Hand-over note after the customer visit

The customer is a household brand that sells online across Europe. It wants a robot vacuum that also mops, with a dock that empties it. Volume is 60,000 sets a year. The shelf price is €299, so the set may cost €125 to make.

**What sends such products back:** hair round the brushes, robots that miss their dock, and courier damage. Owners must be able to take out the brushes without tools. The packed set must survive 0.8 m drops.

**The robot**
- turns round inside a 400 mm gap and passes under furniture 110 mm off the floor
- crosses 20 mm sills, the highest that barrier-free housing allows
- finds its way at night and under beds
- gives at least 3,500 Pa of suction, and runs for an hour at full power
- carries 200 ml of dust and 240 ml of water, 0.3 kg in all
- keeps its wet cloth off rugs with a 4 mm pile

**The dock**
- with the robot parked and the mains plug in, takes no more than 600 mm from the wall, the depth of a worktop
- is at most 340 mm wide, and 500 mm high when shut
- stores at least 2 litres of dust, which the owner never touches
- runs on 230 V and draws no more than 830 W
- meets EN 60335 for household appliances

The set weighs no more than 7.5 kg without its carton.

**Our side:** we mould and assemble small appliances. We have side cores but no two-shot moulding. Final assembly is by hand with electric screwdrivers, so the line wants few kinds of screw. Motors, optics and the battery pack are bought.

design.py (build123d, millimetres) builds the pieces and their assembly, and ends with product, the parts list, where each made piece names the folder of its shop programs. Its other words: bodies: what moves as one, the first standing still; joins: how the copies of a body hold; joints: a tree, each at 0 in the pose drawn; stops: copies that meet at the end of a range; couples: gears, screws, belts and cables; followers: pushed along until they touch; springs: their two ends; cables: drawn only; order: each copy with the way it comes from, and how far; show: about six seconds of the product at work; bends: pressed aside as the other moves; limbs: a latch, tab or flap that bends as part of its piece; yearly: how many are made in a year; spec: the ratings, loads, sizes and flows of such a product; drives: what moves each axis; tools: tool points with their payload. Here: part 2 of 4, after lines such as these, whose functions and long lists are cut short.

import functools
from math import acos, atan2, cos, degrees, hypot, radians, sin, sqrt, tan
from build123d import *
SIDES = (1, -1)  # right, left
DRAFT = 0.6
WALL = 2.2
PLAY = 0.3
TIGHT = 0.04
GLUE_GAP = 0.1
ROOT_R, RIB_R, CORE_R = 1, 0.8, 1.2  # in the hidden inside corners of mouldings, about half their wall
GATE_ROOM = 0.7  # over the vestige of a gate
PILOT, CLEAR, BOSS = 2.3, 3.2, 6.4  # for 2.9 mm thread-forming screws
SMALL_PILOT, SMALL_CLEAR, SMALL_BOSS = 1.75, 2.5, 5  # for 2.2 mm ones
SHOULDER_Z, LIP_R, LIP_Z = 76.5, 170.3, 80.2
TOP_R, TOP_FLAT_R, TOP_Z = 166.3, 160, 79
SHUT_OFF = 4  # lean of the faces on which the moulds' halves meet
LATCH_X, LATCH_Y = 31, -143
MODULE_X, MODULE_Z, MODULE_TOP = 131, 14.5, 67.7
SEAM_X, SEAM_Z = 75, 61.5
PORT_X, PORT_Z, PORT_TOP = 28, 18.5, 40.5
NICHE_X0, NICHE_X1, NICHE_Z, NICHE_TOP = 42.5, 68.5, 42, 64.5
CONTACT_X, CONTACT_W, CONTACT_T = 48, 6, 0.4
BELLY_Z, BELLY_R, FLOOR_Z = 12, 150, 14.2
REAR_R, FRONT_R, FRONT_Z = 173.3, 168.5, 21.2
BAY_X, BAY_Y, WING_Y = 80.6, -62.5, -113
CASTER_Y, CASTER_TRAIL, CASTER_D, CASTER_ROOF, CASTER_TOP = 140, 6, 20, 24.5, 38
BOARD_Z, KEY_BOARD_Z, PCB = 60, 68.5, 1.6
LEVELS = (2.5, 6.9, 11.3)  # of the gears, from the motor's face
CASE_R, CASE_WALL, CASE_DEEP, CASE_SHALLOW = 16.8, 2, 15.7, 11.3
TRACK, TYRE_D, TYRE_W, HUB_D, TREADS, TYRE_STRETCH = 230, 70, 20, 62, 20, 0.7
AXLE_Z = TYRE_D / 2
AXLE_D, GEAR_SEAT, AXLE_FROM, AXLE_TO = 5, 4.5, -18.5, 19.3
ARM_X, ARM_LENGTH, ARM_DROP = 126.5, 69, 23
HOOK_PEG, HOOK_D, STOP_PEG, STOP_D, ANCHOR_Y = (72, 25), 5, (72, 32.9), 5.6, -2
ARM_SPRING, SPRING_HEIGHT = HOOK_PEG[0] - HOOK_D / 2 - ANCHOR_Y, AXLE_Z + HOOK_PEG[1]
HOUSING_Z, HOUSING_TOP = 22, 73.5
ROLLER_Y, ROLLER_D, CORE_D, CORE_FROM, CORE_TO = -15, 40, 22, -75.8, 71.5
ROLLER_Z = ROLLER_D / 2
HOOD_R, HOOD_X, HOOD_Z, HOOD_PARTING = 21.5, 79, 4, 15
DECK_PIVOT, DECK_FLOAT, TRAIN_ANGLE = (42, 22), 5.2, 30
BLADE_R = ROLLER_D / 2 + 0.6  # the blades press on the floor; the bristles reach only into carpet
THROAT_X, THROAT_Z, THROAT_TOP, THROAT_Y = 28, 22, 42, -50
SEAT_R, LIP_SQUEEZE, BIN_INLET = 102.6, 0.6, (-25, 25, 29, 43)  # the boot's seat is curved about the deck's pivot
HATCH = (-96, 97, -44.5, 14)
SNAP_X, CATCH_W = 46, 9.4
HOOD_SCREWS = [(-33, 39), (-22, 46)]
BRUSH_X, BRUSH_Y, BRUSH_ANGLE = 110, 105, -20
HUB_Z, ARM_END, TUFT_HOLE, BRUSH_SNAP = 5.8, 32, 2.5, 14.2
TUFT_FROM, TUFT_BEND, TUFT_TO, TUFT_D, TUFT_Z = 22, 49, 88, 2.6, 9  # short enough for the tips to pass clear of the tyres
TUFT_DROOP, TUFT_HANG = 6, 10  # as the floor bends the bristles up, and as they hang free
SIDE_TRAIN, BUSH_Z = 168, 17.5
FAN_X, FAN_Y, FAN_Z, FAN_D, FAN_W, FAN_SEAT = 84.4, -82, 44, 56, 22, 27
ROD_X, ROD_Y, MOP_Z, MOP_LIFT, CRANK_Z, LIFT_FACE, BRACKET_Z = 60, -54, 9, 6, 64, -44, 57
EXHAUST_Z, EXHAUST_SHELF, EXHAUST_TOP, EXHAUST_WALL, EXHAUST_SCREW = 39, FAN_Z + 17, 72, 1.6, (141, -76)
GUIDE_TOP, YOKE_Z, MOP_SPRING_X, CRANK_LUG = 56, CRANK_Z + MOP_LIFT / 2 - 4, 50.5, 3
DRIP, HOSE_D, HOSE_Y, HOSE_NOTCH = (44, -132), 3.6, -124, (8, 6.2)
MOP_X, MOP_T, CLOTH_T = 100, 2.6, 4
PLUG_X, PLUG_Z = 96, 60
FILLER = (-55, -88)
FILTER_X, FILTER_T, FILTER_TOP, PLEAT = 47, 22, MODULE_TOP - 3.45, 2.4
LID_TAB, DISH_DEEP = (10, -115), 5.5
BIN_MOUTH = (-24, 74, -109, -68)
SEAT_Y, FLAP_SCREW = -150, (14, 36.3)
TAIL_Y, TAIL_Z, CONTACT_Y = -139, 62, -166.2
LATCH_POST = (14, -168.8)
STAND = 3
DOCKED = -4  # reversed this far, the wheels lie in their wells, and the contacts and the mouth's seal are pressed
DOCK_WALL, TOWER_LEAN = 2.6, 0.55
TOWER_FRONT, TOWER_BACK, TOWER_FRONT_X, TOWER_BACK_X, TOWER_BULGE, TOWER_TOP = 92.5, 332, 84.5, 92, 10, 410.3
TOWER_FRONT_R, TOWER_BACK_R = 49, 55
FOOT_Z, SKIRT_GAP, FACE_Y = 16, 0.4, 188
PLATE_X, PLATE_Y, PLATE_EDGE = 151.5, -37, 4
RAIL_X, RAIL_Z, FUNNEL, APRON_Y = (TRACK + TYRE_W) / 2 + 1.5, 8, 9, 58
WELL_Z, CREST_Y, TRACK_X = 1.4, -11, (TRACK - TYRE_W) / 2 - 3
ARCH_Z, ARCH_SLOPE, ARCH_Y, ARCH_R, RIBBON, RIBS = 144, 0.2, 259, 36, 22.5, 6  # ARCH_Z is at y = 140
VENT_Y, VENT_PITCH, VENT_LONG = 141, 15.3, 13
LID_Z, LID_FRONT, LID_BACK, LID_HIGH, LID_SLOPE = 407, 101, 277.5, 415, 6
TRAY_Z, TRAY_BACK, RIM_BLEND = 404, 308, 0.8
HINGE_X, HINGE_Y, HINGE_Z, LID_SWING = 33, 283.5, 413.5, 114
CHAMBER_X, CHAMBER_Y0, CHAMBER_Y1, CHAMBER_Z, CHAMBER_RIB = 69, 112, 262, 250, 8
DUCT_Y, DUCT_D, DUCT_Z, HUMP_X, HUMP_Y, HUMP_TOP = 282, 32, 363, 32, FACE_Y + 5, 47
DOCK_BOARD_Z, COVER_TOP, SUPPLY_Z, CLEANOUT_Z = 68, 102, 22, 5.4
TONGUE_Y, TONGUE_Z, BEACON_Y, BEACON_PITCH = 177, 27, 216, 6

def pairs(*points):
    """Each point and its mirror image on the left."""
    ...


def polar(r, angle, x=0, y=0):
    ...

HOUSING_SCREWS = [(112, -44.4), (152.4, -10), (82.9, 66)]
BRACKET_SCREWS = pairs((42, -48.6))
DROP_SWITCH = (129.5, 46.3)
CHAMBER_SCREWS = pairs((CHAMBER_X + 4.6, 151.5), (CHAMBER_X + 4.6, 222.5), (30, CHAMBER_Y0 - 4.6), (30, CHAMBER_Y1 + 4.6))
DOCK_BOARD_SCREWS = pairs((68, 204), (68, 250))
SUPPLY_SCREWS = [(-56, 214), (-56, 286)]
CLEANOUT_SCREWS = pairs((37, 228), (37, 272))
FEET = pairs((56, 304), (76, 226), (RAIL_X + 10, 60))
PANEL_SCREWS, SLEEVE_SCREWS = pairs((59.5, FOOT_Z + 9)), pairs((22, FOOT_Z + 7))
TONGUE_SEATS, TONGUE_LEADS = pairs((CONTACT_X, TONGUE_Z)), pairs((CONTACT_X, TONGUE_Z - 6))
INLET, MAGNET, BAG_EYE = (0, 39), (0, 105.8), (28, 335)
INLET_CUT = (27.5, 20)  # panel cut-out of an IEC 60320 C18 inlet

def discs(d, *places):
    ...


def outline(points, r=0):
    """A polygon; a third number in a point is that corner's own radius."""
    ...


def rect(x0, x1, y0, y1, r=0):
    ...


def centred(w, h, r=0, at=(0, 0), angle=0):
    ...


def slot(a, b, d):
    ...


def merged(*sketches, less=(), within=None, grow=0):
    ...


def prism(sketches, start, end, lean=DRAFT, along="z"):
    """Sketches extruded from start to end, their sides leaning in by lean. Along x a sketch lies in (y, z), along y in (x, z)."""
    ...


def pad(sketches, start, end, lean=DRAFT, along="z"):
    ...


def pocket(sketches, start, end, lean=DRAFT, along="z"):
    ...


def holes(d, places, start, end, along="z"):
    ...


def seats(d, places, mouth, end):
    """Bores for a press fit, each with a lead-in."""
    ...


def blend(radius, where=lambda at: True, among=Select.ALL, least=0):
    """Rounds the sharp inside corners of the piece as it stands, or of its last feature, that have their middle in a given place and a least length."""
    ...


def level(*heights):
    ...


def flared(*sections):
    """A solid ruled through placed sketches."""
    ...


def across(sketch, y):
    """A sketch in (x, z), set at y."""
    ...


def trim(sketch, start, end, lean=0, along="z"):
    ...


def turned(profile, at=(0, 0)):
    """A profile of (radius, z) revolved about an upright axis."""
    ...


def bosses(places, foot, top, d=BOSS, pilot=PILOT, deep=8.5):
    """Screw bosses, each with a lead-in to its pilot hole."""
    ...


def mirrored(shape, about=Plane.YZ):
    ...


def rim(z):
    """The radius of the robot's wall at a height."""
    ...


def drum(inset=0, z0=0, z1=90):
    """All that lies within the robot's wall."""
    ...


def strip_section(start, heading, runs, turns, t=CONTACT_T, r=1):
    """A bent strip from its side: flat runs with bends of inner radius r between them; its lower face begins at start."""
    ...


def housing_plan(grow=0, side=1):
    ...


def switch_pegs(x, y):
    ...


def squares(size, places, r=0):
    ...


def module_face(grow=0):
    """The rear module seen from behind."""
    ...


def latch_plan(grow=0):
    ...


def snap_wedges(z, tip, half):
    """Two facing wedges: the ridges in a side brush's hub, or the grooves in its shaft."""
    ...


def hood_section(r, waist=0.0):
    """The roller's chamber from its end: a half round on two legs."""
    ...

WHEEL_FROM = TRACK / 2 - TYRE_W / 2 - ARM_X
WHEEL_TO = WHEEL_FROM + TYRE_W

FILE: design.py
def make_tyre():
    r, middle = TYRE_D / 2, (WHEEL_FROM + WHEEL_TO) / 2
    with BuildPart() as part:
        add(turned([(HUB_D / 2 - TYRE_STRETCH, WHEEL_FROM), (r - 0.3, WHEEL_FROM), (r, middle), (r - 0.3, WHEEL_TO), (HUB_D / 2 - 0.2 - TYRE_STRETCH, WHEEL_TO)]))
        for face, phase in ((WHEEL_FROM, 0.25), (WHEEL_TO, 0.75)):
            angles = [360 * (k + phase) / TREADS for k in range(TREADS)]
            pocket([centred(4, 4.2, at=polar(r, a), angle=a) for a in angles], face, middle + (face - middle) / 10, 2)
    return part.part


def make_axle():
    r, seat, shoulder = AXLE_D / 2, GEAR_SEAT / 2, LEVELS[2]
    with BuildPart() as part:
        add(turned([(0, AXLE_FROM - 2), (4, AXLE_FROM - 2, 0.4), (4, AXLE_FROM), (r, AXLE_FROM), (r, shoulder), (seat, shoulder + 0.35), (seat, AXLE_TO - 0.5), (seat - 0.4, AXLE_TO), (0, AXLE_TO)]))
    return part.part


def swung(u, v):
    """Where a point of the arm lies, as (y, z), when the wheel has dropped."""
    y, z = polar(hypot(u - ARM_LENGTH, v), degrees(atan2(v, u - ARM_LENGTH)) + ARM_DROP)
    return ARM_LENGTH + y, AXLE_Z + z


def housing_bores():
    """Across the housing: the seats of the arm's pivot and the eye for the spring's hook."""
    return prism(discs(4 - TIGHT, (ARM_LENGTH, AXLE_Z)), 160, 121, 0, "x") + prism(discs(3, (ANCHOR_Y - 3.5, SPRING_HEIGHT)), 160, 132, 0, "x")


def housing_window():
    """The way in for the motor's and the switch's leads."""
    return prism(slot((47, 60), (55, 60), 8), 70, 90, 0, "x")


@functools.cache
def make_right_housing():
    roof = HOUSING_TOP - 2
    with BuildPart() as part:
        pad(housing_plan(), HOUSING_Z, HOUSING_TOP)
        pad([discs(BOSS + 1, *HOUSING_SCREWS)], HOUSING_Z, HOUSING_Z + 10.5)
        pocket(housing_plan(-2), HOUSING_Z, roof)
        holes(PILOT, HOUSING_SCREWS, HOUSING_Z, HOUSING_Z + 8.7)
        # inner cheek of the pivot, the spring's anchor that is also the upper stop, its brace, and the lower stop
        pad(rect(ARM_X - 3.6, ARM_X - 0.1, ARM_LENGTH - 3.6, 78), roof, AXLE_Z - 5)
        pad(rect(133.5, 137, ANCHOR_Y - 10, ANCHOR_Y), roof, AXLE_Z + CASE_R - 0.11)
        pad(rect(134.4, 136.1, -40, ANCHOR_Y - 9), roof, SPRING_HEIGHT + 2)
        pad(rect(139, 142.4, DROP_SWITCH[1], swung(*STOP_PEG)[0] - STOP_D / 2 + 0.15), roof, 63)
        blend(RIB_R, lambda at: at.Z > AXLE_Z)
        pad(discs(2 - GLUE_GAP, *switch_pegs(*DROP_SWITCH)), roof, roof - 5.5, 0)
        add(housing_bores() + housing_window(), mode=Mode.SUBTRACT)
    return part.part


def make_left_housing():
    return mirrored(make_right_housing())


def caster_bore():
    return prism(discs(2 - TIGHT, (-CASTER_TRAIL, CASTER_D / 2)), 20, -20, 0, "x")


def make_caster_fork():
    """Its cheeks run forward and up into the belly as skids, which lift the roller onto a threshold."""
    y, top, nose = -CASTER_TRAIL, CASTER_ROOF - 0.1, 17
    with BuildPart() as part:
        pad(merged(discs(22), rect(-10, 10, y - 7, nose + 1, 1)), top - 2.6, top)
        for side in SIDES:
            cheek = outline([(y - 6, top - 2), (y - 3.5, 2.6, 2.5), (y + 4.5, 2.6, 4), (nose - 0.1, BELLY_Z + 5.5, 1), (nose, top - 2)])
            add(prism(cheek, side * 7, side * 10, 0, "x")[0] & prism(rect(side * 7.1, side * 9.8, -20, 20), top - 2, 2)[0])
        # the cheeks guide the roller by its rim, and are recessed where its hub and gate run
        recess = outline([(y - 3.3, 0), (y + 3.3, 0), (y + 3.1, CASTER_D / 2 + 3.1, 3), (y - 3.1, CASTER_D / 2 + 3.1, 3)])
        add(prism(recess, -10, 10, 0, "x")[0] & prism(centred(14.2 + 2 * GATE_ROOM, 40), CASTER_D / 2 + 4, 0, -DRAFT)[0], mode=Mode.SUBTRACT)
        holes(4 - TIGHT, [(0, 0)], 20, top)
        add(caster_bore(), mode=Mode.SUBTRACT)
    return part.part


def make_caster_roller():
    r = CASTER_D / 2
    with BuildPart() as part:
        add(turned([(1.08, -7), (r - 2, -7), (r - 0.4, -3.5), (r, 0), (r - 0.4, 3.5), (r - 2, 7), (1.08, 7)]))
        for side in SIDES:
            pocket(merged(discs(13), less=[discs(5.6)]), side * 7, side * 1, 2)
    return part.part


STEM_HEAD, STEM_GROOVE = CASTER_ROOF - 2.7, CASTER_TOP + 0.2


def make_caster_stem():
    z, groove = STEM_HEAD, STEM_GROOVE
    with BuildPart() as part:
        add(turned([(0, z - 1.4), (3.2, z - 1.4, 0.3), (3.2, z), (2, z), (2, groove), (1.6, groove), (1.6, groove + 0.65), (2, groove + 0.65), (2, groove + 2), (1.7, groove + 2.4), (0, groove + 2.4)]))
    return part.part


# Roller deck

BLOCK_X, BLOCK = 80, 14
LEDGE = HOOD_R + 3.6


def throat_bore():
    return prism(rect(2 - THROAT_X, THROAT_X - 2, THROAT_Z + 2, THROAT_TOP - 2, 2), THROAT_Y, ROLLER_Y - 7, 1, "y")


def deck_bores():
    """The pilot holes for the gear case, and the seat of the right pivot pin."""
    return prism(discs(SMALL_PILOT, *HOOD_SCREWS), -HOOD_X, 6 - HOOD_X, 0, "x"), prism(discs(3 - TIGHT, DECK_PIVOT), 90, 74, 0, "x")


def make_deck():
    y, z, pivot = ROLLER_Y, ROLLER_Z, DECK_PIVOT
    with BuildPart() as part:
        pad(hood_section(HOOD_R + 2.1, 0.35), -HOOD_X, HOOD_X + 3, 0, "x")
        pocket(rect(HOOD_X + 2.2, 99, -50, 20), HOOD_PARTING, 50, -DRAFT)
        pocket(rect(HOOD_X + 2.2, 99, -50, 20), HOOD_PARTING, 0, -DRAFT)
        # box for the roller's bearing block, throat and pivot ear
        box = rect(HOOD_X + 0.5, 94.8, y - 9.5, y + 9.5)
        pad(box, HOOD_PARTING, z + 9.2)
        pad(box, HOOD_PARTING, HOOD_Z)
        pad(rect(-THROAT_X, THROAT_X, THROAT_Y, y - 5), THROAT_Z, THROAT_TOP)
        pad(rect(75.2, 79.2, y + 18, pivot[0] + 4.5), HOOD_PARTING, pivot[1] + 4.5)
        pad([rect(-HOOD_X - 1, 8 - HOOD_X, a - 2.2, a + 2.2) for a, _ in HOOD_SCREWS[:1]], 28, HOOD_SCREWS[0][1] + 2.4)
        pad([rect(-HOOD_X - 1, 8 - HOOD_X, a - 2.2, a + 2.2) for a, _ in HOOD_SCREWS[1:]], 38, HOOD_SCREWS[1][1] + 2.4)
        # ledges for the guard's catches, notched so that they locate it, and the lugs that rest on the chassis
        notches = lambda x: [rect(x - 4.1, x + 4.1, y + side * LEDGE, y + side * (LEDGE + 3)) for side in SIDES]
        pad([merged(rect(x - 6.5, x + 6.5, y - LEDGE - 2, y + LEDGE + 2), less=notches(x)) for x in (SNAP_X, -SNAP_X)] + [rect(side * 68, side * 75, HATCH[2] - 3, y) for side in SIDES], FLOOR_Z, FLOOR_Z + 2.2, 0)
        add(prism(hood_section(HOOD_R), -90, 90, 0, "x")[0] & prism(rect(-99, HOOD_X + 0.2, -50, 20), 0, 50)[0], mode=Mode.SUBTRACT)
        pocket(rect(70, 92.8, y - BLOCK / 2 - 0.3, y + BLOCK / 2 + 0.3), HOOD_Z, z + BLOCK / 2)
        pocket(rect(-99, -HOOD_X, -60, 60), 0, 60, 0)
        blend(RIB_R, lambda at: at.Z > HOOD_PARTING + 2 and at.Y < y + 10 and -THROAT_X - 1 < at.X < HOOD_X + 4)
        add(throat_bore() + sum(deck_bores(), []), mode=Mode.SUBTRACT)
    return part.part


def catch_window(x, side, back=0.35):
    return rect(x - CATCH_W / 2, x + CATCH_W / 2, ROLLER_Y + side * (LEDGE - 1.6), ROLLER_Y + side * (LEDGE + back))


def make_guard():
    y, z = ROLLER_Y, HOOD_Z
    with BuildPart() as part:
        pad(merged(rect(-HOOD_X + 0.3, 82, y - LEDGE - 3, y + LEDGE + 3, 3), rect(70, 94.5, y - 9.5, y + 9.5, 2), rect(-24, 24, HATCH[2] - 2.5, y, 2)), z, z - 1.8, 6)
        pocket(rect(CORE_FROM - 0.6, CORE_TO + 0.6, y - 16, y + 16, 3), 0, z, 0)
        # cradle for the bearing block, and an end stop that leaves its gate free
        pad([rect(x, x + 1.8, y - 6.6, y + 6.6) for x in (BLOCK_X + 0.2, BLOCK_X + 3.6)], z, ROLLER_Z - BLOCK / 2)
        pad(rect(BLOCK_X + 7.1, BLOCK_X + 9.4, y - 6.6, y + 6.6), z, ROLLER_Z - 1.5)
        # four tapered catches with ramps both ways, each over a window for its mould
        catch = [(0.35, z), (0.2, FLOOR_Z + 2.1), (-0.6, FLOOR_Z + 2.65), (-0.6, FLOOR_Z + 3.2), (0.5, FLOOR_Z + 5.2), (1.4, FLOOR_Z + 5.2), (1.7, z)]
        for x in (SNAP_X, -SNAP_X):
            for side in SIDES:
                add(prism(outline([(y + side * (LEDGE + a), b) for a, b in catch]), x - 5, x + 5, 0, "x")[0] & prism(rect(x - CATCH_W / 2, x + CATCH_W / 2, -60, 30), z, 20, SHUT_OFF)[0])
                pocket(catch_window(x, side), 0, z, 0)
    return part.part


def deck_sweep(r):
    """All within r of the deck's pivot."""
    return prism(discs(2 * r, DECK_PIVOT), -50, 50, 0, "x")[0]


def boot_plan(grow):
    return rect(-THROAT_X - grow, THROAT_X + grow, THROAT_Z - grow, THROAT_TOP + grow, max(grow, 0) + 1.2)


def boot_lip(grow):
    middle = (THROAT_Z + THROAT_TOP) / 2
    return across(boot_plan(grow), 0).moved(Pos(0, -61.3, middle) * Rot(-5.5, 0, 0) * Pos(0, 0, -middle))


def boot_bore():
    return flared(across(boot_plan(-0.3), THROAT_Y + 6), across(boot_plan(-0.3), THROAT_Y - 3), boot_lip(3.6))


def make_boot():
    """A cuff on the deck's throat, and a thin flared lip that slides on the seat as the deck floats."""
    with BuildPart() as part:
        add(flared(across(boot_plan(0.7), THROAT_Y + 6), across(boot_plan(0.9), THROAT_Y - 3), boot_lip(4.6)))
        add(boot_bore(), mode=Mode.SUBTRACT)
        add(deck_sweep(SEAT_R + LIP_SQUEEZE), mode=Mode.INTERSECT)
    return part.part


FRONT_WALL = Location((0, BAY_Y - PLAY, MODULE_Z + 2), (DRAFT, 0, 0))


def make_throat_seat():
    """It lies on the rear module's front wall, round the inlet."""
    x0, x1, z0, z1 = (v - rise for v, rise in zip(BIN_INLET, (0, 0, MODULE_Z + 2, MODULE_Z + 2)))
    sweep = lambda r: deck_sweep(r).moved(FRONT_WALL.inverse())
    with BuildPart() as part:
        pad(rect(-34.5, 34.5, 0, 39.5, 2), 0, 9, along="y")
        add(sweep(SEAT_R), mode=Mode.SUBTRACT)
        hollow = merged(rect(-32.7, 32.7, 20, 37.7, 1), less=[rect(x0 - 2, x1 + 2, z0, z1 + 2, 5)])
        add(prism(hollow, 0, 9, along="y")[0] - sweep(SEAT_R + 1.9), mode=Mode.SUBTRACT)
        blend(RIB_R, least=10)
        pocket(rect(x0, x1, z0, z1, 3), 0, 9, -DRAFT, "y")
    return part.part


SLOT_ROOT, BLADE_T, BRISTLE_T, ROWS = 7.5, 1.5, 3, 6


def core_section():
    slots = [centred(10, (BLADE_T + GLUE_GAP, BRISTLE_T + GLUE_GAP)[k % 2], at=polar(SLOT_ROOT + 5, 360 * k / ROWS), angle=360 * k / ROWS) for k in range(ROWS)]
    return merged(discs(CORE_D), less=[centred(8, 8), *slots])


def make_roller_core():
    with BuildPart() as part:
        pad(core_section(), CORE_FROM, CORE_TO, 0)
    return part.part


def make_blade():
    with BuildPart() as part:
        pad(rect(CORE_FROM, CORE_TO, SLOT_ROOT, BLADE_R, 0.5), -BLADE_T / 2, BLADE_T / 2, 0)
    return part.part


def make_bristle_strip():
    with BuildPart() as part:
        pad(rect(CORE_FROM, CORE_TO, SLOT_ROOT, 12), -BRISTLE_T / 2, BRISTLE_T / 2, 0)
        pad([centred(4.4, 2.4, at=(CORE_FROM + 4.6 + 6 * k, 0)) for k in range(24)], 12, ROLLER_D / 2 - 0.2, 0, "y")
    return part.part


def roller_cap():
    """A flange with a square plug for the core."""
    pad(discs(CORE_D + 4), 0, 2, 0)
    pad(centred(8 + TIGHT, 8 + TIGHT, 0.6), 0, -7, 0)


def make_drive_cap():
    with BuildPart() as part:
        roller_cap()
        pad(centred(6.85, 6.85, 0.8), 2, 7.2, 0)
        pocket(centred(4, 4, 0.6), -7, 5.2)
    return part.part


def make_idle_cap():
    with BuildPart() as part:
        roller_cap()
        holes(3 - TIGHT, [(0, 0)], -7, 2)
    return part.part


def make_bearing_block():
    with BuildPart() as part:
        pad(centred(BLOCK, BLOCK, 3), 0, 7)
        seats(7 - TIGHT, [(0, 0)], 0, 3)
        pocket(discs(5.4), 3, 5.4)
        pocket(discs(2.4, *pairs((4.4, 4.4), (4.4, -4.4))), 7, 1.5)
    return part.part


# Side brushes


def tuft_frame(k):
    """Where a tuft begins, with z along it."""
    return Rot(0, 0, 120 * k) * Pos(TUFT_FROM, 0, TUFT_Z) * Rot(0, 90 + TUFT_DROOP, 0)


def brush_hub():
    with BuildPart() as part:
        add(turned([(0, 10), (8, 10), (8.3, HUB_Z), (11.5, HUB_Z), (11.3, 11.4), (6, 13.5), (5.2, 16.4), (0, 16.4)]))
        arm = outline([(9, -2.2), (ARM_END, -2.4), (ARM_END, 2.4), (9, 2.2)])
        pad([arm.moved(Rot(0, 0, 120 * k)) for k in range(3)], HUB_Z, 11.2, 2)
        square, seat = centred(4.7, 4.7, 0.4), FRONT_Z + CASE_DEEP - 25
        corners = merged(square, less=[centred(2, 6), centred(6, 2)])  # recessed for the gear's gate
        pocket(square.moved(Rot(0, 0, SIDE_TRAIN - BRUSH_ANGLE)), 17, seat, 0)
        pocket(corners.moved(Rot(0, 0, SIDE_TRAIN - BRUSH_ANGLE)), seat, seat - GATE_ROOM, 0)
        # ridges that snap into the shaft's groove
        add([ridge.moved(Rot(0, 0, SIDE_TRAIN - BRUSH_ANGLE)) for ridge in prism(snap_wedges(BRUSH_SNAP, 2.1, 0.2), -1, 1, 0, "y")])
    return part.part


def make_side_brush():
    with BuildPart() as part:
        add(brush_hub())
        add([prism(discs(TUFT_HOLE), 0, 60, 0)[0].moved(tuft_frame(k)) for k in range(3)], mode=Mode.SUBTRACT)
    return part.part


def make_tuft():
    with BuildPart() as part:
        pad(discs(TUFT_D), 0, TUFT_TO - TUFT_FROM, 0)
    return part.part


def make_hanging_tuft():
    held, free, turn = TUFT_BEND - TUFT_FROM, TUFT_TO - TUFT_BEND, radians(TUFT_HANG - TUFT_DROOP)
    with BuildPart() as part:
        with BuildLine() as path:
            FilletPolyline((0, 0, 0), (0, 0, held), (free * sin(turn), 0, held + free * cos(turn)), radius=20)
        with BuildSketch():
            Circle(TUFT_D / 2)
        sweep(path=path.line)
    return part.part


# Mop and its lift


def mop_plan(grow=0):
    return merged(rect(-MOP_X - grow, MOP_X + grow, -170, -64 + grow, 10), within=discs(2 * (152 + grow)))


def make_mop_plate():
    z, top, rods = MOP_Z, MOP_Z + MOP_T, pairs((ROD_X, ROD_Y))
    with BuildPart() as part:
        necks = [outline([(x - 30, -70), (x + 30, -70), (x + 12, y + 5.5, 4), (x - 12, y + 5.5, 4)]) for x, y in rods]
        pad(merged(mop_plan(), *necks), z, top, 0)
        pad(discs(8.2, *rods), top, 18)
        seats(4 - TIGHT, rods, 18, z + 1.5)
        # trough that spreads the water over four holes
        pad(slot((-58, DRIP[1]), (58, DRIP[1]), 10), top, top + 2.2)
        pocket(slot((-58, DRIP[1]), (58, DRIP[1]), 7.4), top + 2.2, top)
        holes(2, [(x, DRIP[1]) for x in (-54, -18, 18, 54)], z, top)
    return part.part


def make_mop_cloth():
    with BuildPart() as part:
        pad(mop_plan(), 0, CLOTH_T, 0)
    return part.part


def make_yoke():
    """It hangs on the crank's pin in a notch that is open below: the crank only lifts, and the lowered mop floats on its springs."""
    z, top, rods = YOKE_Z, YOKE_Z + 10.5, pairs((ROD_X, ROD_Y))
    with BuildPart() as part:
        pad(merged(rect(-ROD_X, ROD_X, ROD_Y - 1.5, ROD_Y + 1.5), discs(8.2, *rods)), z, top)
        seats(4 - TIGHT, rods, z, MOP_Z + 61.5)
        pocket(centred(MOP_LIFT + 6, 5, at=(0, ROD_Y)), z, CRANK_Z + MOP_LIFT / 2 + 2)
        pocket([centred(1.2, 5, at=at) for at in pairs((MOP_SPRING_X, ROD_Y))], top, top - 1)  # for the springs' hooks
    return part.part


def make_crank():
    """Its lug meets a stop on the bracket at each dead centre."""
    with BuildPart() as part:
        pad(merged(discs(11), rect(-9, 0, -CRANK_LUG / 2, CRANK_LUG / 2)), 3.7, 8)
        pad(discs(4, (0, MOP_LIFT / 2)), 8, 12.4, 0)
        pocket(merged(discs(3 - TIGHT), less=[rect(-2, 2, 1 - TIGHT / 2, 2)]), 3.7, 7, 0)
    return part.part


def lift_bores():
    return prism([discs(4.3, (0, CRANK_Z)), discs(1.8, (4.5, CRANK_Z), (-4.5, CRANK_Z))], LIFT_FACE - 12, LIFT_FACE + 0.5, 0, "y")


def make_lift_bracket():
    z, y = BRACKET_Z, LIFT_FACE
    with BuildPart() as part:
        arms = [slot(at, (at[0] / 3, y + 1.5), 6.6) for at in BRACKET_SCREWS]
        pad(merged(rect(-17.5, 17.5, y - 2, y + 10.5, 2), rect(-8, 8, y, y + 22), *arms), z, z + 2, 0)
        pad(discs(3, *pairs((15, y + 8))), z + 2, BOARD_Z)
        pad(rect(-8, 8, y - 2, y + 20), z + 2, CRANK_Z + 5)
        pocket(rect(-6.2, 6.2, y, y + 30), z + 2, CRANK_Z + 6, -DRAFT)
        pad([rect(side * 7, side * 34, y - 2.6, y - 1.2) for side in SIDES], z, z + 5)
        pad([rect(side * 6.3, side * 9.3, y - 7.6, y - 1.5) for side in SIDES], z, CRANK_Z - CRANK_LUG / 2)  # the crank's stops
        blend(RIB_R, lambda at: level(z + 2)(at) and abs(at.X) > 10, least=5)
        holes(CLEAR, BRACKET_SCREWS, z, z + 2)
        add(lift_bores(), mode=Mode.SUBTRACT)
    return part.part


def make_fan_seal():
    with BuildPart() as part:
        pad(merged(rect(-21, 21, -21, 17, 10), less=[discs(24)]), 0, 6, 0)
    return part.part


def exhaust_plan(grow=0, start=FAN_X + FAN_W + 0.2):
    """From the fan's outlet, between two posts, to the right grille."""
    rear, front, flare = FAN_Y - 0.5 - grow, FAN_Y + 24.3 + grow, tan(radians(32))
    knee = grow * tan(radians(16))
    corners = [(start, rear), (125 - knee, rear), (180 - knee, rear - 55 * flare), (180 - knee, front - 2 + 33 * flare), (147 - knee, front - 2), (132, front - 2), (126, front), (start, front)]
    return outline(corners)


def exhaust_room():
    step = FAN_X + FAN_W + 17.4
    return prism(exhaust_plan(-EXHAUST_WALL, 104), EXHAUST_TOP, EXHAUST_SHELF) + prism(exhaust_plan(-EXHAUST_WALL - 0.2, step), EXHAUST_SHELF, EXHAUST_Z + EXHAUST_WALL)

def make_exhaust_duct():
    with BuildPart() as part:
        pad(exhaust_plan(), EXHAUST_TOP, EXHAUST_Z)
        add(drum(WALL + PLAY), mode=Mode.INTERSECT)
        pocket(rect(100, FAN_X + FAN_W + 16, -150, 0), EXHAUST_Z, EXHAUST_SHELF - EXHAUST_WALL)  # over the fan's motor
        add(exhaust_room(), mode=Mode.SUBTRACT)
        blend(RIB_R, lambda at: not level(EXHAUST_SHELF)(at), least=15)
        holes(CLEAR, [EXHAUST_SCREW], EXHAUST_Z, EXHAUST_Z + EXHAUST_WALL)
    return part.part


def make_silencer():
    """Foam under the roof, which closes the exhaust duct."""
    with BuildPart() as part:
        pad(merged(exhaust_plan(1), within=discs(2 * TOP_R + 4)), 0, 4, 0)
    return part.part


# Rear module: dust box in the middle, water on the left, pump on the right

MODULE_FLOOR = MODULE_Z + 2
HOSE_Z, TROUGH_Z = MODULE_FLOOR + HOSE_NOTCH[1] / 2, 60


def module_plan(inset=0):
    x, y, wing = BAY_X - PLAY - inset, BAY_Y - PLAY - inset, WING_Y - PLAY - inset
    half = [(x, y, 5 - inset), (x, wing), (140, wing), (140, -190)]
    return outline(half + [(-p[0], *p[1:]) for p in half[::-1]])


def module_rear_bores():
    """The emptying port with the flap's seat, and the two niches for the charging contacts."""
    tunnel = prism(rect(-PORT_X - 0.2, PORT_X + 0.2, PORT_Z - 0.2, PORT_TOP + 0.2, 3), -185, -157, DRAFT, "y")
    tunnel += prism(rect(2.5 - PORT_X, PORT_X - 2.5, PORT_Z + 1.8, PORT_TOP - 1, 2), -157, SEAT_Y, 1, "y")
    tunnel += prism(rect(-19, 19, 23, 33, 2), SEAT_Y, SEAT_Y + 3, 0, "y") + prism(discs(SMALL_PILOT, *pairs(FLAP_SCREW)), SEAT_Y, SEAT_Y + 5.6, 0, "y")
    seam = merged(rect(-SEAM_X, SEAM_X, SEAM_Z, MODULE_TOP + 1), less=[rect(0.4 - SEAM_X, SEAM_X - 0.4, SEAM_Z + 0.4, MODULE_TOP + 1)])
    tunnel += [prism(seam, -185, -150, 0, "y")[0] - drum(0.4)]
    for side in SIDES:
        x = side * CONTACT_X
        niche = prism(rect(side * (NICHE_X0 - 0.2), side * (NICHE_X1 + 0.2), NICHE_Z - 0.2, NICHE_TOP + 0.2, 4), -185, -148, DRAFT, "y")[0]
        tunnel += [niche - prism(rect(x - 1.7, x + 1.7, 46.4, TAIL_Z - 1, 1), -148, CONTACT_Y + CONTACT_T, DRAFT, "y")[0]]
        tunnel += prism(rect(x - 3.3, x + 3.3, TAIL_Z - 0.1, TAIL_Z + 1.2), -149, -145, 0, "y")
    return tunnel


def module_front_bores():
    """The inlet from the roller, and the seat of the plug."""
    inlet = prism(rect(*BIN_INLET, 3), -50, BAY_Y - 4, 0, "y")
    return inlet + prism(centred(16 + GLUE_GAP, 6 + GLUE_GAP, 1, (PLUG_X, PLUG_Z)), -50, WING_Y - 4, 0, "y")


def module_outlet():
    return prism(discs(24, (FAN_Y, FAN_Z)), 90, BAY_X - 4, 0, "x")


def plug_plan(grow=0):
    """The fill plug's flange with its pull tab."""
    return merged(discs(20 + 2 * grow), rect(-5 - grow, 5 + grow, -21 - grow, 0, 3))


def bin_lid_plan(grow=0):
    return merged(bin_mouth(2.2 + grow), centred(14 + 2 * grow, 10 + 2 * grow, 2, LID_TAB))


def dishes(grow=0):
    """Room for a fingertip under the tabs of the fill plug and the bin's lid."""
    return [centred(w + 2 * grow, 15 + 2 * grow, 3 + grow, at) for w, at in ((16, (FILLER[0], FILLER[1] - 22)), (20, (LID_TAB[0], LID_TAB[1] - 5.8)))]


def make_module_body():
    z, roof = MODULE_FLOOR, MODULE_TOP - 2
    x0, x1, y0, y1 = BIN_MOUTH
    with BuildPart() as inside:
        pad(module_plan(2), z, roof)
        add(drum(2), mode=Mode.INTERSECT)
        wing = WING_Y - PLAY - 2 - (roof - z) * tan(radians(DRAFT))
        walls = merged(rect(-30.6, -28, -160, -60), rect(28, 30.6, -160, -113), rect(28, 82, wing, -113), rect(-30.6, 30.6, -180, SEAT_Y + 2.4))
        pocket(walls, roof, z)
        pocket([rect(side * (NICHE_X0 - 2.2), side * (NICHE_X1 + 2.2), -180, -145.8) for side in SIDES], roof, NICHE_Z - 2)
        pocket(rect(-58, 58, -148.2, -130), roof, TROUGH_Z - 2)
        pocket([rect(x - 2.2, x + 2.2, SEAT_Y, SEAT_Y + 7.4) for x, _ in pairs(FLAP_SCREW)], roof, FLAP_SCREW[1] - 2.5)
        pocket([rect(x0 - 4.5, x1 + 4.5, y0 - 4.5, y1 + 4.5), discs(24, FILLER)], roof, roof - 1.5, 0)
        pocket(dishes(2), roof, roof - DISH_DEEP)
        pocket([rect(x, x + 2.4, a, b) for x in (FILTER_X - 2.4, FILTER_X + FILTER_T) for a, b in ((y0 - 6, y0 + 2.3), (y1 - 2.3, y1 + 6))], roof, z)
        pocket(discs(SMALL_BOSS, *pairs((CONTACT_X, TAIL_Y))), TROUGH_Z, 53.5)
    with BuildPart() as part:
        pad(module_plan(), z, MODULE_TOP)
        add(drum(), mode=Mode.INTERSECT)
        trim(module_face(), -50, -190, along="y")
        add(inside.part, mode=Mode.SUBTRACT)
        at_filler = lambda at: abs(at.X - FILLER[0]) < 13 and abs(at.Y - FILLER[1] + 10) < 23
        at_filter = lambda at: FILTER_X - 0.5 < at.X < FILTER_X + FILTER_T + 0.5 and at.Y > WING_Y - 1
        blend(RIB_R, lambda at: not at_filler(at) and not at_filter(at))
        # from above: the latch's pocket, the wires' trough with the latch's two stops, the bin's mouth and the filler
        posts = pairs(LATCH_POST)
        pocket(merged(rect(-28, 28, -180, SEAT_Y), within=discs(2 * rim(MODULE_TOP) - 3.6), less=[discs(7, *posts)]), MODULE_TOP, PORT_TOP + 2.2)
        blend(RIB_R, among=Select.LAST)
        pocket(discs(3.6 + GLUE_GAP, *posts), MODULE_TOP, 58)
        pocket(discs(2.6, *posts), 58, PORT_TOP + 3)
        pocket(rect(-56, 56, -146, -132, 2), MODULE_TOP, TROUGH_Z)
        blend(RIB_R, level(TROUGH_Z))
        bosses(pairs((CONTACT_X, TAIL_Y)), TROUGH_Z, TAIL_Z, SMALL_BOSS, SMALL_PILOT, 7)
        pad([rect(x - 0.8, x + 0.8, -146.5, -142.5) for x in (-6, 6)], TROUGH_Z, MODULE_TOP - 0.8)
        holes(5, [(37, TAIL_Y)], TROUGH_Z - 3, TROUGH_Z)
        pocket([bin_lid_plan(PLAY), plug_plan(0.2).moved(Pos(*FILLER))], MODULE_TOP, MODULE_TOP - 1.5, 0)
        pocket(dishes(), MODULE_TOP, MODULE_TOP - DISH_DEEP)
        blend(RIB_R, level(MODULE_TOP - DISH_DEEP))
        pocket([bin_mouth(), discs(14, FILLER)], MODULE_TOP, roof - 1.5, 0)
        pocket(centred(64, HOSE_NOTCH[0], at=(0, HOSE_Y)), z, z + HOSE_NOTCH[1])
        add(module_rear_bores() + module_front_bores() + module_outlet(), mode=Mode.SUBTRACT)
    return part.part


PUMP = (77, -130)


def make_module_floor():
    z = MODULE_FLOOR
    with BuildPart() as part:
        pad(merged(module_plan(), within=merged(discs(2 * rim(z) - 1), within=rect(-MODULE_X, MODULE_X, -190, 0))), z, MODULE_Z, 8)
        # tongues that locate it for the weld, the pump's cradle and the drip nozzle
        pad([rect(-76.4, -77.9, -110, -72), rect(76.4, 77.9, -110, -72), rect(-74, -34, -66.7, -65.2), rect(-24, 42, -66.7, -65.2), rect(-24, 24, -147, -145.5)], z, z + 2.5)
        pad(centred(37, 15, 2, PUMP), z, z + 6)
        pocket(centred(34.3, 12.3, 0.5, PUMP), z + 6, z)
        pad(discs(3, DRIP), z, z + 5)
        holes(1.2, [DRIP], MODULE_Z, z + 5)
    return part.part


def make_hose_grommet():
    """The floor squeezes it into its notch and onto the hose."""
    with BuildPart() as part:
        pad(centred(HOSE_NOTCH[0] + 1, HOSE_NOTCH[1] + 0.8), -2.5, 2.5)
        holes(HOSE_D, [(0, 0)], -2.5, 2.5)
    return part.part


def bin_mouth(grow=0):
    x0, x1, y0, y1 = BIN_MOUTH
    return rect(x0 - grow, x1 + grow, y0 - grow, y1 + grow, max(2 + grow, 0.4))


def make_bin_lid():
    x0, x1, y0, y1 = BIN_MOUTH
    with BuildPart() as part:
        pad(bin_lid_plan(), MODULE_TOP - 1.5, MODULE_TOP, 0)
        # spigot for the seal, and a bar that closes the gap over the filter
        spigot = merged(bin_mouth(-2), less=[bin_mouth(-3.2)])
        pad(merged(spigot, rect(FILTER_X + 0.3, FILTER_X + 1.5, y0 + 2.5, y1 - 2.5)), MODULE_TOP - 1.5, MODULE_TOP - 3.4, 0)
    return part.part


def make_bin_seal():
    """A band on the lid's spigot, with a thin lip that bends in the bin's mouth."""
    with BuildPart() as part:
        pad(merged(bin_mouth(-1.2), less=[bin_mouth(-2)]), 0, 1.9, 0)
        pad(merged(bin_mouth(0.25), less=[bin_mouth(-2)]), 0, 0.8, 0)
    return part.part


def make_fill_plug():
    with BuildPart() as part:
        pad(plug_plan(), -1.5, 0, 0)
        add(turned([(5.6, -1.5), (5.8, -6), (6.8, -6), (7.25, -4.4), (7.25, -1.5)]))
        holes(1, [(0, 0)], -1.5, 0)  # the tank's vent
    return part.part


def make_flap():
    with BuildPart() as part:
        pad(rect(-24, 24, PORT_Z + 2.4, PORT_TOP - 1.2, 2), 0, 1.5, 0)
        holes(3, pairs(FLAP_SCREW), 0, 1.5)
    return part.part


def make_flap_bar():
    with BuildPart() as part:
        pad(centred(36, 5.4, 1, (0, FLAP_SCREW[1])), 0, 0.5, 0)
        holes(SMALL_CLEAR, pairs(FLAP_SCREW), 0, 0.5)
    return part.part


def make_latch():
    top, under = LIP_Z - 0.2, LIP_Z - 1.5
    with BuildPart() as part:
        add(turned([(0, under), (169.6, under), (rim(76.5) - 1.8, 76.5), (rim(68) - 1.8, MODULE_TOP + 0.2), (rim(68), MODULE_TOP + 0.2), (rim(SHOULDER_Z), SHOULDER_Z + 0.8), (LIP_R, top), (0, top)]))
        trim(latch_plan(), MODULE_TOP, 85, DRAFT)
        # posts, and the hook, whose catching face leans so that it swings clear of the shell's rib
        pad([rect(x - 2.1, x + 2.1, y - 2.2, y + 2.1) for x, y in pairs(LATCH_POST)], under + 0.1, MODULE_TOP + 0.2)
        pad(discs(3.6, *pairs(LATCH_POST)), MODULE_TOP + 0.2, 58)
        hook = [(-144.9, under + 0.2), (-144.7, 69), (-133.3, 69), (-133.3, 70.4), (-136.2, 73.3), (-137.1, 73.3), (-138, 70.7), (LATCH_Y - 0.05, 70.7), (LATCH_Y - 0.15, under + 0.2)]
        add(prism(outline(hook), -12, 12, 0, "x")[0] & prism(rect(-10, 10, -150, -120), 69, 80)[0])
    return part.part


CONTACT_RUNS, CONTACT_TURNS = (TAIL_Y - CONTACT_Y + 2.6, 15, 6), (-90, -90)


def make_contact():
    with BuildPart() as part:
        pad(strip_section((-4, 0), 0, CONTACT_RUNS, CONTACT_TURNS), -CONTACT_W / 2, CONTACT_W / 2, 0, "y")
        holes(SMALL_CLEAR, [(0, 0)], -1, 1)
    return part.part


# The dock


def shield_plan(front, back, front_x, back_x, bulge, front_r, back_r, inset=0):
    """A rounded outline with a bulging front and sides that close toward it."""
    with BuildSketch() as sketch:
        with BuildLine():
            ThreePointArc((-front_x, front + bulge), (0, front), (front_x, front + bulge))
            Polyline((front_x, front + bulge), (back_x, back), (-back_x, back), (-front_x, front + bulge))
        make_face()
        fillet(sketch.vertices().group_by(Axis.Y)[0], front_r)
        fillet(sketch.vertices().group_by(Axis.Y)[-1], back_r)
        if inset:
            offset(amount=-inset)
    return sketch.sketch


def tower_plan(inset=0, z=0):
    return shield_plan(TOWER_FRONT, TOWER_BACK, TOWER_FRONT_X, TOWER_BACK_X, TOWER_BULGE, TOWER_FRONT_R, TOWER_BACK_R, inset + z * tan(radians(TOWER_LEAN)))


def tower(inset=0, z0=0, z1=TOWER_TOP):
    return prism(tower_plan(inset, z0), z0, z1, TOWER_LEAN)[0]


def tower_back(z, inset=0):
    return TOWER_BACK - inset - z * tan(radians(TOWER_LEAN))


def arch_z(y, inset=0):
    return ARCH_Z - ARCH_SLOPE * (y - 140) - inset * hypot(1, ARCH_SLOPE)


def arch_plan(inset=0):
    """The ribbed band's path from the side, and all that lies under it."""
    back = ARCH_Y - inset
    return outline([(20, -30), (back + 1.6, -30), (back, arch_z(back, inset), ARCH_R - inset), (20, arch_z(20, inset))])


def arch(inset=0):
    return prism(arch_plan(inset), -200, 200, 0, "x")[0]


def ribbon(a, b):
    return merged(arch_plan(a), less=[arch_plan(b)])


def sleeve_bores():
    """In the back: screw holes and the mains inlet's seat."""
    return prism([discs(CLEAR, *SLEEVE_SCREWS), centred(*INLET_CUT, 2, INLET)], TOWER_BACK + 30, tower_back(INLET[1] + 11, DOCK_WALL) - 1, 0, "y")


def hinge_bore(side, d):
    return prism(discs(d, (HINGE_Y, HINGE_Z)), side * 110, side * (HINGE_X - 7), 0, "x")


def chamber_plan(inset=0):
    return rect(inset - CHAMBER_X, CHAMBER_X - inset, CHAMBER_Y0 + inset, CHAMBER_Y1 - inset, 24 - inset)


TRAY_UNDER = TRAY_Z - DOCK_WALL
LEAD_Y, LEAD_WAY = HINGE_Y + 1.5, (9, 6)  # the display's lead crosses under the hinge's axis, and its plug passes


def tray_plan(grow=0):
    return merged(tower_plan(DOCK_WALL - grow, TOWER_TOP), within=rect(-99 - grow, 99 + grow, 0, TRAY_BACK + grow, TOWER_BACK_R + grow))


def make_sleeve():
    with BuildPart() as part:
        add(tower(0, FOOT_Z))
        fillet(part.faces().sort_by(Axis.Z)[-1].edges(), RIM_BLEND)
        hollow = tower(DOCK_WALL, FOOT_Z, TRAY_UNDER)
        add(hollow.fillet(ROOT_R, hollow.faces().sort_by(Axis.Z)[-1].edges()), mode=Mode.SUBTRACT)
        # tray for the lid, and the hollow of the wide rim behind it
        pocket(tray_plan(), TOWER_TOP, TRAY_Z, 1)
        wide_rim = merged(rect(-75, 75, 280, 340), less=[tray_plan(DOCK_WALL)], within=tower_plan(DOCK_WALL + 0.1, TRAY_UNDER - ROOT_R))
        pocket(wide_rim, TRAY_UNDER - ROOT_R, TOWER_TOP - DOCK_WALL, TOWER_LEAN)
        blend(ROOT_R, level(TRAY_Z))
        blend(RIB_R, level(TOWER_TOP - DOCK_WALL))
        add(arch(), mode=Mode.SUBTRACT)
        # bag opening, hinge lugs, the open lid's stop, and the magnet's seat that stops the shut one
        pad([rect(x - 1, x + 1, 296, TRAY_BACK + 1) for x in (-12, 12)], TRAY_Z, TOWER_TOP)
        pocket(chamber_plan(-0.25), TRAY_Z, TRAY_UNDER, 0)
        lug = outline([(HINGE_Y - 5, TRAY_Z), (HINGE_Y + 5, TRAY_Z), (HINGE_Y + 3.6, HINGE_Z + 3.8, 3.4), (HINGE_Y - 3.6, HINGE_Z + 3.8, 3.4)])
        for x in (side * HINGE_X + way * 3.9 for side in SIDES for way in SIDES):
            add(prism(lug, x - 2, x + 2, 0, "x")[0] & prism(rect(x - 1.7, x + 1.7, 270, 299), TRAY_Z, HINGE_Z + 6)[0])
        pad(discs(9, MAGNET), TRAY_Z, LID_Z)
        holes(6.1, [MAGNET], LID_Z, LID_Z - 3)
        holes(CLEAR, CHAMBER_SCREWS, TRAY_Z, TRAY_UNDER)
        # a chimney as high as the rim keeps spilt water out of the lead's way
        pad(centred(LEAD_WAY[0] + 4, LEAD_WAY[1] + 4, 3, (0, LEAD_Y)), TRAY_Z, TOWER_TOP)
        pocket(centred(*LEAD_WAY, 1, (0, LEAD_Y)), TOWER_TOP, TRAY_UNDER, -DRAFT)
        add(sleeve_bores() + hinge_bore(1, 3 - TIGHT) + hinge_bore(-1, 3 - TIGHT), mode=Mode.SUBTRACT)
    return part.part


def panel_gate_room():
    return prism(merged(ribbon(RIBBON - 3, RIBBON + 1), within=rect(80, 110, 0, 200)), -3, 3, 0, "x")[0] & tower(DOCK_WALL - GATE_ROOM)


def make_ribbed_band():
    pitch = RIBBON / RIBS
    with BuildPart() as part:
        add(tower(0, FOOT_Z, 180) - tower(DOCK_WALL, 0, 190))
        trim(ribbon(0, RIBBON), -100, 100, along="x")
        face = tower(-1, FOOT_Z - 1, 180) - tower(0.8, 0, 190)
        for k in range(1, RIBS):
            groove = ribbon(k * pitch - 0.6, k * pitch + 0.6)
            add(face & prism(groove, -100, 100, 0, "x")[0], mode=Mode.SUBTRACT)
        vents = [merged(ribbon(k * pitch - 0.85, k * pitch + 0.85), within=rect(y, y + VENT_LONG, 0, 200)) for k in range(1, RIBS) for y in (VENT_Y + VENT_PITCH * n for n in range(3))]
        pocket(vents, -100, 100, 0, "x")
        # tongue behind the sleeve's edge
        tongue = prism(merged(ribbon(-5, 8), within=rect(80, 110, 0, 200)), -30, 30, 0, "x")[0]
        add((tower(DOCK_WALL, FOOT_Z, 180) - tower(DOCK_WALL + 1.6, 0, 190)) & tongue)
        add(panel_gate_room(), mode=Mode.SUBTRACT)
    return part.part


MOUTH_Z, MOUTH_TOP = STAND + PORT_Z, STAND + PORT_TOP
TONGUE_RUNS, TONGUE_TURNS = (25, 10.6, 10), (50, -100)
TONGUE_STOP = TONGUE_Y + 3.6


def mouth_plan(grow=0):
    return rect(-PORT_X - grow, PORT_X + grow, MOUTH_Z - grow, MOUTH_TOP + grow, 3 + grow)


def cheeks(inset, z0, z1):
    """The recess panel's face and sides, with their rounded corners."""
    lean = z0 * tan(radians(TOWER_LEAN))
    x = lambda y: TOWER_FRONT_X + (TOWER_BACK_X - TOWER_FRONT_X) * (y - TOWER_FRONT - TOWER_BULGE) / (TOWER_BACK - TOWER_FRONT - TOWER_BULGE) - inset - lean
    face = FACE_Y + inset
    plan = outline([(x(face), face, 9 - inset), (x(260), 260), (-x(260), 260), (-x(face), face, 9 - inset)])
    solid = prism(plan, z0, z1, 0)[0]
    flanks = [f for f in solid.faces() if abs(f.normal_at().Z) < 0.5]
    return solid.draft(flanks, Plane.XY.offset(z0), TOWER_LEAN)


def panel_face(z):
    return FACE_Y + (z - FOOT_Z) * tan(radians(TOWER_LEAN))


def guard_plan(x, grow=0, start=TONGUE_Z - 8):
    """The slot in which a contact spring lies."""
    return rect(x - 3.3 - grow, x + 3.3 + grow, start - grow, TONGUE_Z + 41 + grow, 0.5 + grow)


def guard_cores():
    """The hollows behind the contact springs' guards."""
    plans = [guard_plan(x, 0, TONGUE_Z + 6) for x, _ in TONGUE_SEATS] + [discs(5, *TONGUE_SEATS)]
    return prism(plans, FACE_Y + 4, TONGUE_STOP + 2, along="y")


def make_recess_panel():
    with BuildPart() as part:
        add(cheeks(0, FOOT_Z, 135) - cheeks(2.4, FOOT_Z, 140))
        add(arch(RIBBON + 0.1), mode=Mode.INTERSECT)
        # ceiling of the recess
        ceiling = merged(ribbon(RIBBON - 2.2, RIBBON + 0.1), within=rect(0, panel_face(115) + 2.4, 0, 200))
        add(prism(ceiling, -100, 100, 0, "x")[0] & tower(DOCK_WALL + 0.15))
        blend(ROOT_R, lambda at: abs(at.X) < 1 and at.Y < panel_face(115) + 1)
        # suction mouth
        pad(mouth_plan(4), FACE_Y + 1, FACE_Y - 0.2, 0, "y")
        pad(mouth_plan(0.5), FACE_Y + 1, FACE_Y - 5, DRAFT, "y")
        pocket(mouth_plan(-1), FACE_Y - 5, FACE_Y + 4, -DRAFT, "y")
        # guards that key the two contact springs, hide their ends and stop them before they yield
        for x, z in TONGUE_SEATS:
            pad(guard_plan(x, 2), FACE_Y + 1, TONGUE_Y - 2.5, along="y")
            pocket(guard_plan(x), TONGUE_Y - 2.5, TONGUE_Y, along="y")
            pocket(guard_plan(x, -0.05, z + 4), TONGUE_Y, TONGUE_STOP, along="y")
        blend(RIB_R, lambda at: NICHE_X0 - 1 < abs(at.X) < CONTACT_X + 6 and FACE_Y - 1 < at.Y < FACE_Y + 1)
        add(guard_cores(), mode=Mode.SUBTRACT)
        blend(0.4, lambda at: abs(at.Y - TONGUE_STOP - 2) < 0.05 and at.Z > TONGUE_Z + 4)
        holes(SMALL_PILOT, TONGUE_SEATS, TONGUE_Y, FACE_Y, "y")
        pocket(discs(2.4, *TONGUE_LEADS), TONGUE_Y, FACE_Y + 4, -DRAFT, "y")
        holes(CLEAR, PANEL_SCREWS, FACE_Y - 1, FACE_Y + 4, "y")
    return part.part


def make_tongue():
    with BuildPart() as part:
        pad(strip_section((-4, 0), 0, TONGUE_RUNS, TONGUE_TURNS), -CONTACT_W / 2, CONTACT_W / 2, 0, "y")
        holes(SMALL_CLEAR, [(0, 0)], -1, 1)
    return part.part


FOLD_Y, SEAL_SQUEEZE = FACE_Y - 6.5, 1.5


def bellows(wall):
    rows = [(FACE_Y - 0.2, 0.1), (FOLD_Y + 3, 0.1), (FOLD_Y, 3.6), (FOLD_Y - 3, 1.2), (FOLD_Y - 12, 1.2)]
    return flared(*(across(mouth_plan(grow + wall), y) for y, grow in rows))


def make_mouth_seal():
    """A bellows of one fold, stretched over the mouth's collar; its lip is curved to the robot's wall."""
    with BuildPart() as part:
        add(bellows(1.2))
        add(bellows(0), mode=Mode.SUBTRACT)
        add(drum(SEAL_SQUEEZE).moved(Pos(0, -DOCKED, STAND)), mode=Mode.SUBTRACT)
    return part.part


def make_mouth_gasket():
    with BuildPart() as part:
        pad(merged(mouth_plan(3.2), less=[mouth_plan(-1)]), 0, 4, 0)
    return part.part


def hump_plan(inset=0):
    """The duct in the tower's foot, from above."""
    x, front, back = HUMP_X - inset, HUMP_Y + inset, DUCT_Y + 20.5 - inset
    return outline([(-x, front, 0), (x, front, 0), (x, back), (-x, back)], 7 - inset)


def plate_plan(inset=0):
    half = [(PLATE_X, PLATE_Y, 24), (PLATE_X, 160, 30), (104, 210, 22)]
    return merged(outline(half + [(-x, y, r) for x, y, r in half[::-1]]), grow=-inset)


RING_Z = HUMP_TOP + 12  # of the duct's O-ring


def base_bores():
    """From the front the suction mouth and the panel's pilot holes, from the back the sleeve's."""
    front = prism(mouth_plan(-1), 170, HUMP_Y + 3.8, 0, "y") + prism(discs(PILOT, *PANEL_SCREWS), 170, FACE_Y + 11, 0, "y")
    return front, prism(discs(PILOT, *SLEEVE_SCREWS), TOWER_BACK + 30, tower_back(SLEEVE_SCREWS[0][1], DOCK_WALL) - 8, 0, "y")


def lane_plan(grow=0):
    """Between the two rails, which funnel the tyres in."""
    half = [(RAIL_X + FUNNEL + grow, PLATE_Y - 1), (RAIL_X + grow, CREST_Y), (RAIL_X + grow, 250)]
    return outline(half + [(-x, y) for x, y in half[::-1]])


def track_section(top):
    """All above a wheel's track: a gentle ramp to a crest, and behind it the well whose two edges hold the docked tyre."""
    tyre = lambda y: WELL_Z + AXLE_Z - sqrt(AXLE_Z**2 - (y + DOCKED) ** 2)
    back = sqrt(AXLE_Z**2 - (AXLE_Z + WELL_Z - STAND) ** 2) - DOCKED
    return outline([(PLATE_Y - 1, WELL_Z - 0.1), (CREST_Y, tyre(CREST_Y)), (CREST_Y + 6.4, WELL_Z), (back - 3.4, WELL_Z), (back, STAND), (back, top), (PLATE_Y - 1, top)])


def base_body(inset=0):
    """Rails, raised rim, tower foot and duct in one; with inset, the hollow under them."""
    z = SKIRT_GAP - inset
    with BuildPart() as part:
        pad(plate_plan(inset), z, PLATE_EDGE - inset * 0.6, 0)
        pad(plate_plan(inset), PLATE_EDGE - inset * 0.6, RAIL_Z - inset, 60)
        pocket(lane_plan(inset), z, RAIL_Z, -1)
        wedge = outline([(90, -9), (94, PLATE_EDGE - inset), (112, RAIL_Z - inset - 1), (148, FOOT_Z - inset), (230, FOOT_Z - inset), (230, -9)])
        ring = prism(plate_plan(inset + 0.1), z, FOOT_Z)[0] - prism(merged(plate_plan(9.4 - inset), rect(-80, 80, 100, 240)), z, FOOT_Z + 1, -DRAFT)[0]
        add(ring & prism(wedge, -160, 160, 0, "x")[0])
        pad(merged(tower_plan(inset, SKIRT_GAP), within=rect(-99, 99, FACE_Y - 0.2 + inset, 340)), z, FOOT_Z - inset, TOWER_LEAN)
        pad(hump_plan(inset), FOOT_Z - 4, HUMP_TOP - inset)
    return part.part


def make_dock_base():
    z, under = SKIRT_GAP, FOOT_Z - DOCK_WALL
    with BuildPart() as hollow:
        add(base_body(DOCK_WALL))
        pocket(discs(11, *FEET) - discs(7, *FEET), FOOT_Z, 3)
        pocket(discs(BOSS, *CLEANOUT_SCREWS), FOOT_Z, CLEANOUT_Z)
        pocket(merged(hump_plan(-1), less=[hump_plan(DOCK_WALL - 0.3)]), FOOT_Z, CLEANOUT_Z + 2.1)  # leaves the rim for the cover's gasket
        pocket(discs(SMALL_BOSS + 1, *SUPPLY_SCREWS), FOOT_Z, under - 1)
    with BuildPart() as plate:  # an apron under the mop, open where the roller stands, and the two tracks
        pad(plate_plan(), z, STAND, 0)
        pad(merged(plate_plan(), within=rect(-PLATE_X, PLATE_X, PLATE_Y, 0)), STAND, STAND + 2, 0)
        pocket(track_section(RAIL_Z), -PLATE_X, PLATE_X, 0, "x")
        pocket(rect(-TRACK_X, TRACK_X, PLATE_Y - 20, APRON_Y, 12), z, RAIL_Z, -5)
        trim(lane_plan(1), z, RAIL_Z)
    with BuildPart() as part:
        add(base_body())
        add(plate.part)
        # posts for the panel, the sleeve, the board and the supply, and the duct's socket
        pad([rect(x - 3.1, x + 3.1, FACE_Y + 2.5, FACE_Y + 12.5) for x, _ in PANEL_SCREWS], FOOT_Z, PANEL_SCREWS[0][1] + 3.2)
        pad([rect(x - 3.1, x + 3.1, TOWER_BACK - 14, tower_back(FOOT_Z, DOCK_WALL) - 0.05) for x, _ in SLEEVE_SCREWS], FOOT_Z, SLEEVE_SCREWS[0][1] + 3)
        add((tower(DOCK_WALL + 0.2, FOOT_Z, FOOT_Z + 4) - prism(tower_plan(DOCK_WALL + 2, FOOT_Z), FOOT_Z, FOOT_Z + 5, -DRAFT)[0]) & prism([rect(-99, 99, 205, 315)], FOOT_Z, FOOT_Z + 9)[0])
        pad([centred(BOSS, BOSS, at=at) for at in DOCK_BOARD_SCREWS], DOCK_BOARD_Z - 9.5, FOOT_Z, -DRAFT)
        bosses(DOCK_BOARD_SCREWS, DOCK_BOARD_Z - 9.5, DOCK_BOARD_Z, d=BOSS - 0.4)
        bosses(SUPPLY_SCREWS, FOOT_Z, SUPPLY_Z)
        pad(discs(DUCT_D + 9, (0, DUCT_Y)), HUMP_TOP, HUMP_TOP + 18)
        add(hollow.part, mode=Mode.SUBTRACT)
        in_duct = lambda at: abs(at.X) < HUMP_X - 2 and HUMP_Y < at.Y < DUCT_Y + 20
        blend(ROOT_R, lambda at: in_duct(at) and FOOT_Z + 1 < at.Z < HUMP_TOP - 1)
        blend(ROOT_R, lambda at: level(under)(at) and at.Y > 210 and not in_duct(at), least=21)
        blend(ROOT_R, lambda at: level(FOOT_Z)(at) and abs(at.X) < 75 and 200 < at.Y < 310 and abs(abs(at.X) - PANEL_SCREWS[0][0]) > 1)
        blend(ROOT_R, lambda at: level(RAIL_Z - DOCK_WALL)(at) and abs(at.X) < RAIL_X + DOCK_WALL + 1, least=100)
        blend(RIB_R, lambda at: level(STAND, under)(at) and 90 < at.Y < FACE_Y + 3, least=40)
        pocket(squares(4.2, DOCK_BOARD_SCREWS, CORE_R), under - 1, DOCK_BOARD_Z - 11.2)
        holes(PILOT, CLEANOUT_SCREWS, CLEANOUT_Z, under + 0.4)
        pocket(discs(DUCT_D + 0.6, (0, DUCT_Y)), HUMP_TOP + 14, HUMP_TOP)
        holes(DUCT_D + 3.2, [(0, DUCT_Y)], RING_Z - 1, HUMP_TOP + 18)
        pocket(discs(DUCT_D + 6.6, (0, DUCT_Y)), HUMP_TOP + 18, HUMP_TOP + 13.5, 22)  # funnel for the duct
        holes(DUCT_D - 3.6, [(0, DUCT_Y)], HUMP_TOP - 4, HUMP_TOP)
        add(sum(base_bores(), []), mode=Mode.SUBTRACT)
    return part.part


def make_cleanout_cover():
    z = CLEANOUT_Z
    with BuildPart() as part:
        pad(merged(hump_plan(-1.5), *(slot((0, y), (x, y), 9) for x, y in CLEANOUT_SCREWS)), z, z - 2, 0)
        pad(hump_plan(DOCK_WALL + 0.2), z, MOUTH_Z - 3)
        pocket(hump_plan(DOCK_WALL + 2.2), z - 2, MOUTH_Z - 5)
        blend(ROOT_R)
        holes(CLEAR, CLEANOUT_SCREWS, z - 2, z)
    return part.part


def make_cleanout_gasket():
    with BuildPart() as part:
        pad(merged(hump_plan(-1.5), less=[hump_plan(DOCK_WALL)]), 0, 3, 0)
    return part.part


DUCT_TOP, DUCT_WALL = DUCT_Z - 20, 1.8
LEAD_IN, LEAD_IN_ANGLE, LEAD_IN_TIP, LEAD_IN_BLEND = 2.6, 17, 0.3, 3  # for the O-ring, to ISO 3601-2


def make_duct():
    """Both ends have the lead-in, so that it goes in either way up."""
    r, bore = DUCT_D / 2, DUCT_D / 2 - DUCT_WALL
    tip = r - LEAD_IN * tan(radians(LEAD_IN_ANGLE))
    foot = [(bore, HUMP_TOP), (tip, HUMP_TOP, LEAD_IN_TIP), (r, HUMP_TOP + LEAD_IN, LEAD_IN_BLEND)]
    head = [(r, DUCT_TOP - LEAD_IN, LEAD_IN_BLEND), (tip, DUCT_TOP, LEAD_IN_TIP), (bore, DUCT_TOP)]
    with BuildPart() as part:
        add(turned(foot + head))
    return part.part


SPOUT = CHAMBER_Y1 - DUCT_Y - 2.4


def elbow_bores():
    """The socket for the duct, and the spout's bore."""
    socket = prism(discs(DUCT_D + 0.35), -34, -20) + prism(discs(DUCT_D - 2), -20, 15)
    return socket, prism(discs(DUCT_D - 5, (0, 0)), SPOUT, 0, DRAFT, "y")


def make_elbow():
    with BuildPart() as part:
        add(turned([(0, -34), (DUCT_D / 2 + 2.2, -34), (DUCT_D / 2 + 2.1, -19), (DUCT_D / 2 + 1.2, -17), (DUCT_D / 2 + 0.9, 17, 2), (0, 17.4)]))
        pad(discs(DUCT_D - 1, (0, 0)), SPOUT, -5, 0, "y")
        blend(RIB_R)
        add(sum(elbow_bores(), []), mode=Mode.SUBTRACT)
        blend(RIB_R, level(15))
    return part.part


RIB_PITCH, RIB_ROOT, RIB_LONG, RIB_DRAFT, CARD_GAP = 23.5, 3.3, 115, 0.52, 1.5


def chamber_bores():
    return prism([discs(DUCT_D - 0.8, (0, DUCT_Z)), discs(6 - TIGHT, BAG_EYE)], 290, CHAMBER_Y1 - 4, 0, "y")


def chamber_ribs(sides, front, back, start, end, thick):
    """Upright ribs at places along the chamber's walls, from start to end outside them."""
    ribs = [rect(side * (CHAMBER_X + start), side * (CHAMBER_X + end), y - thick / 2, y + thick / 2) for y in sides for side in SIDES]
    ribs += [rect(x - thick / 2, x + thick / 2, CHAMBER_Y0 - start, CHAMBER_Y0 - end) for x in front]
    return ribs + [rect(x - thick / 2, x + thick / 2, CHAMBER_Y1 + start, CHAMBER_Y1 + end) for x in back]


def inner_ribs():
    middle = (CHAMBER_Y0 + CHAMBER_Y1) / 2
    return chamber_ribs([middle + RIB_PITCH * (k + 0.5) for k in range(-2, 2)], (-30, -10, 10, 30), (), 0, -6.6, RIB_ROOT)
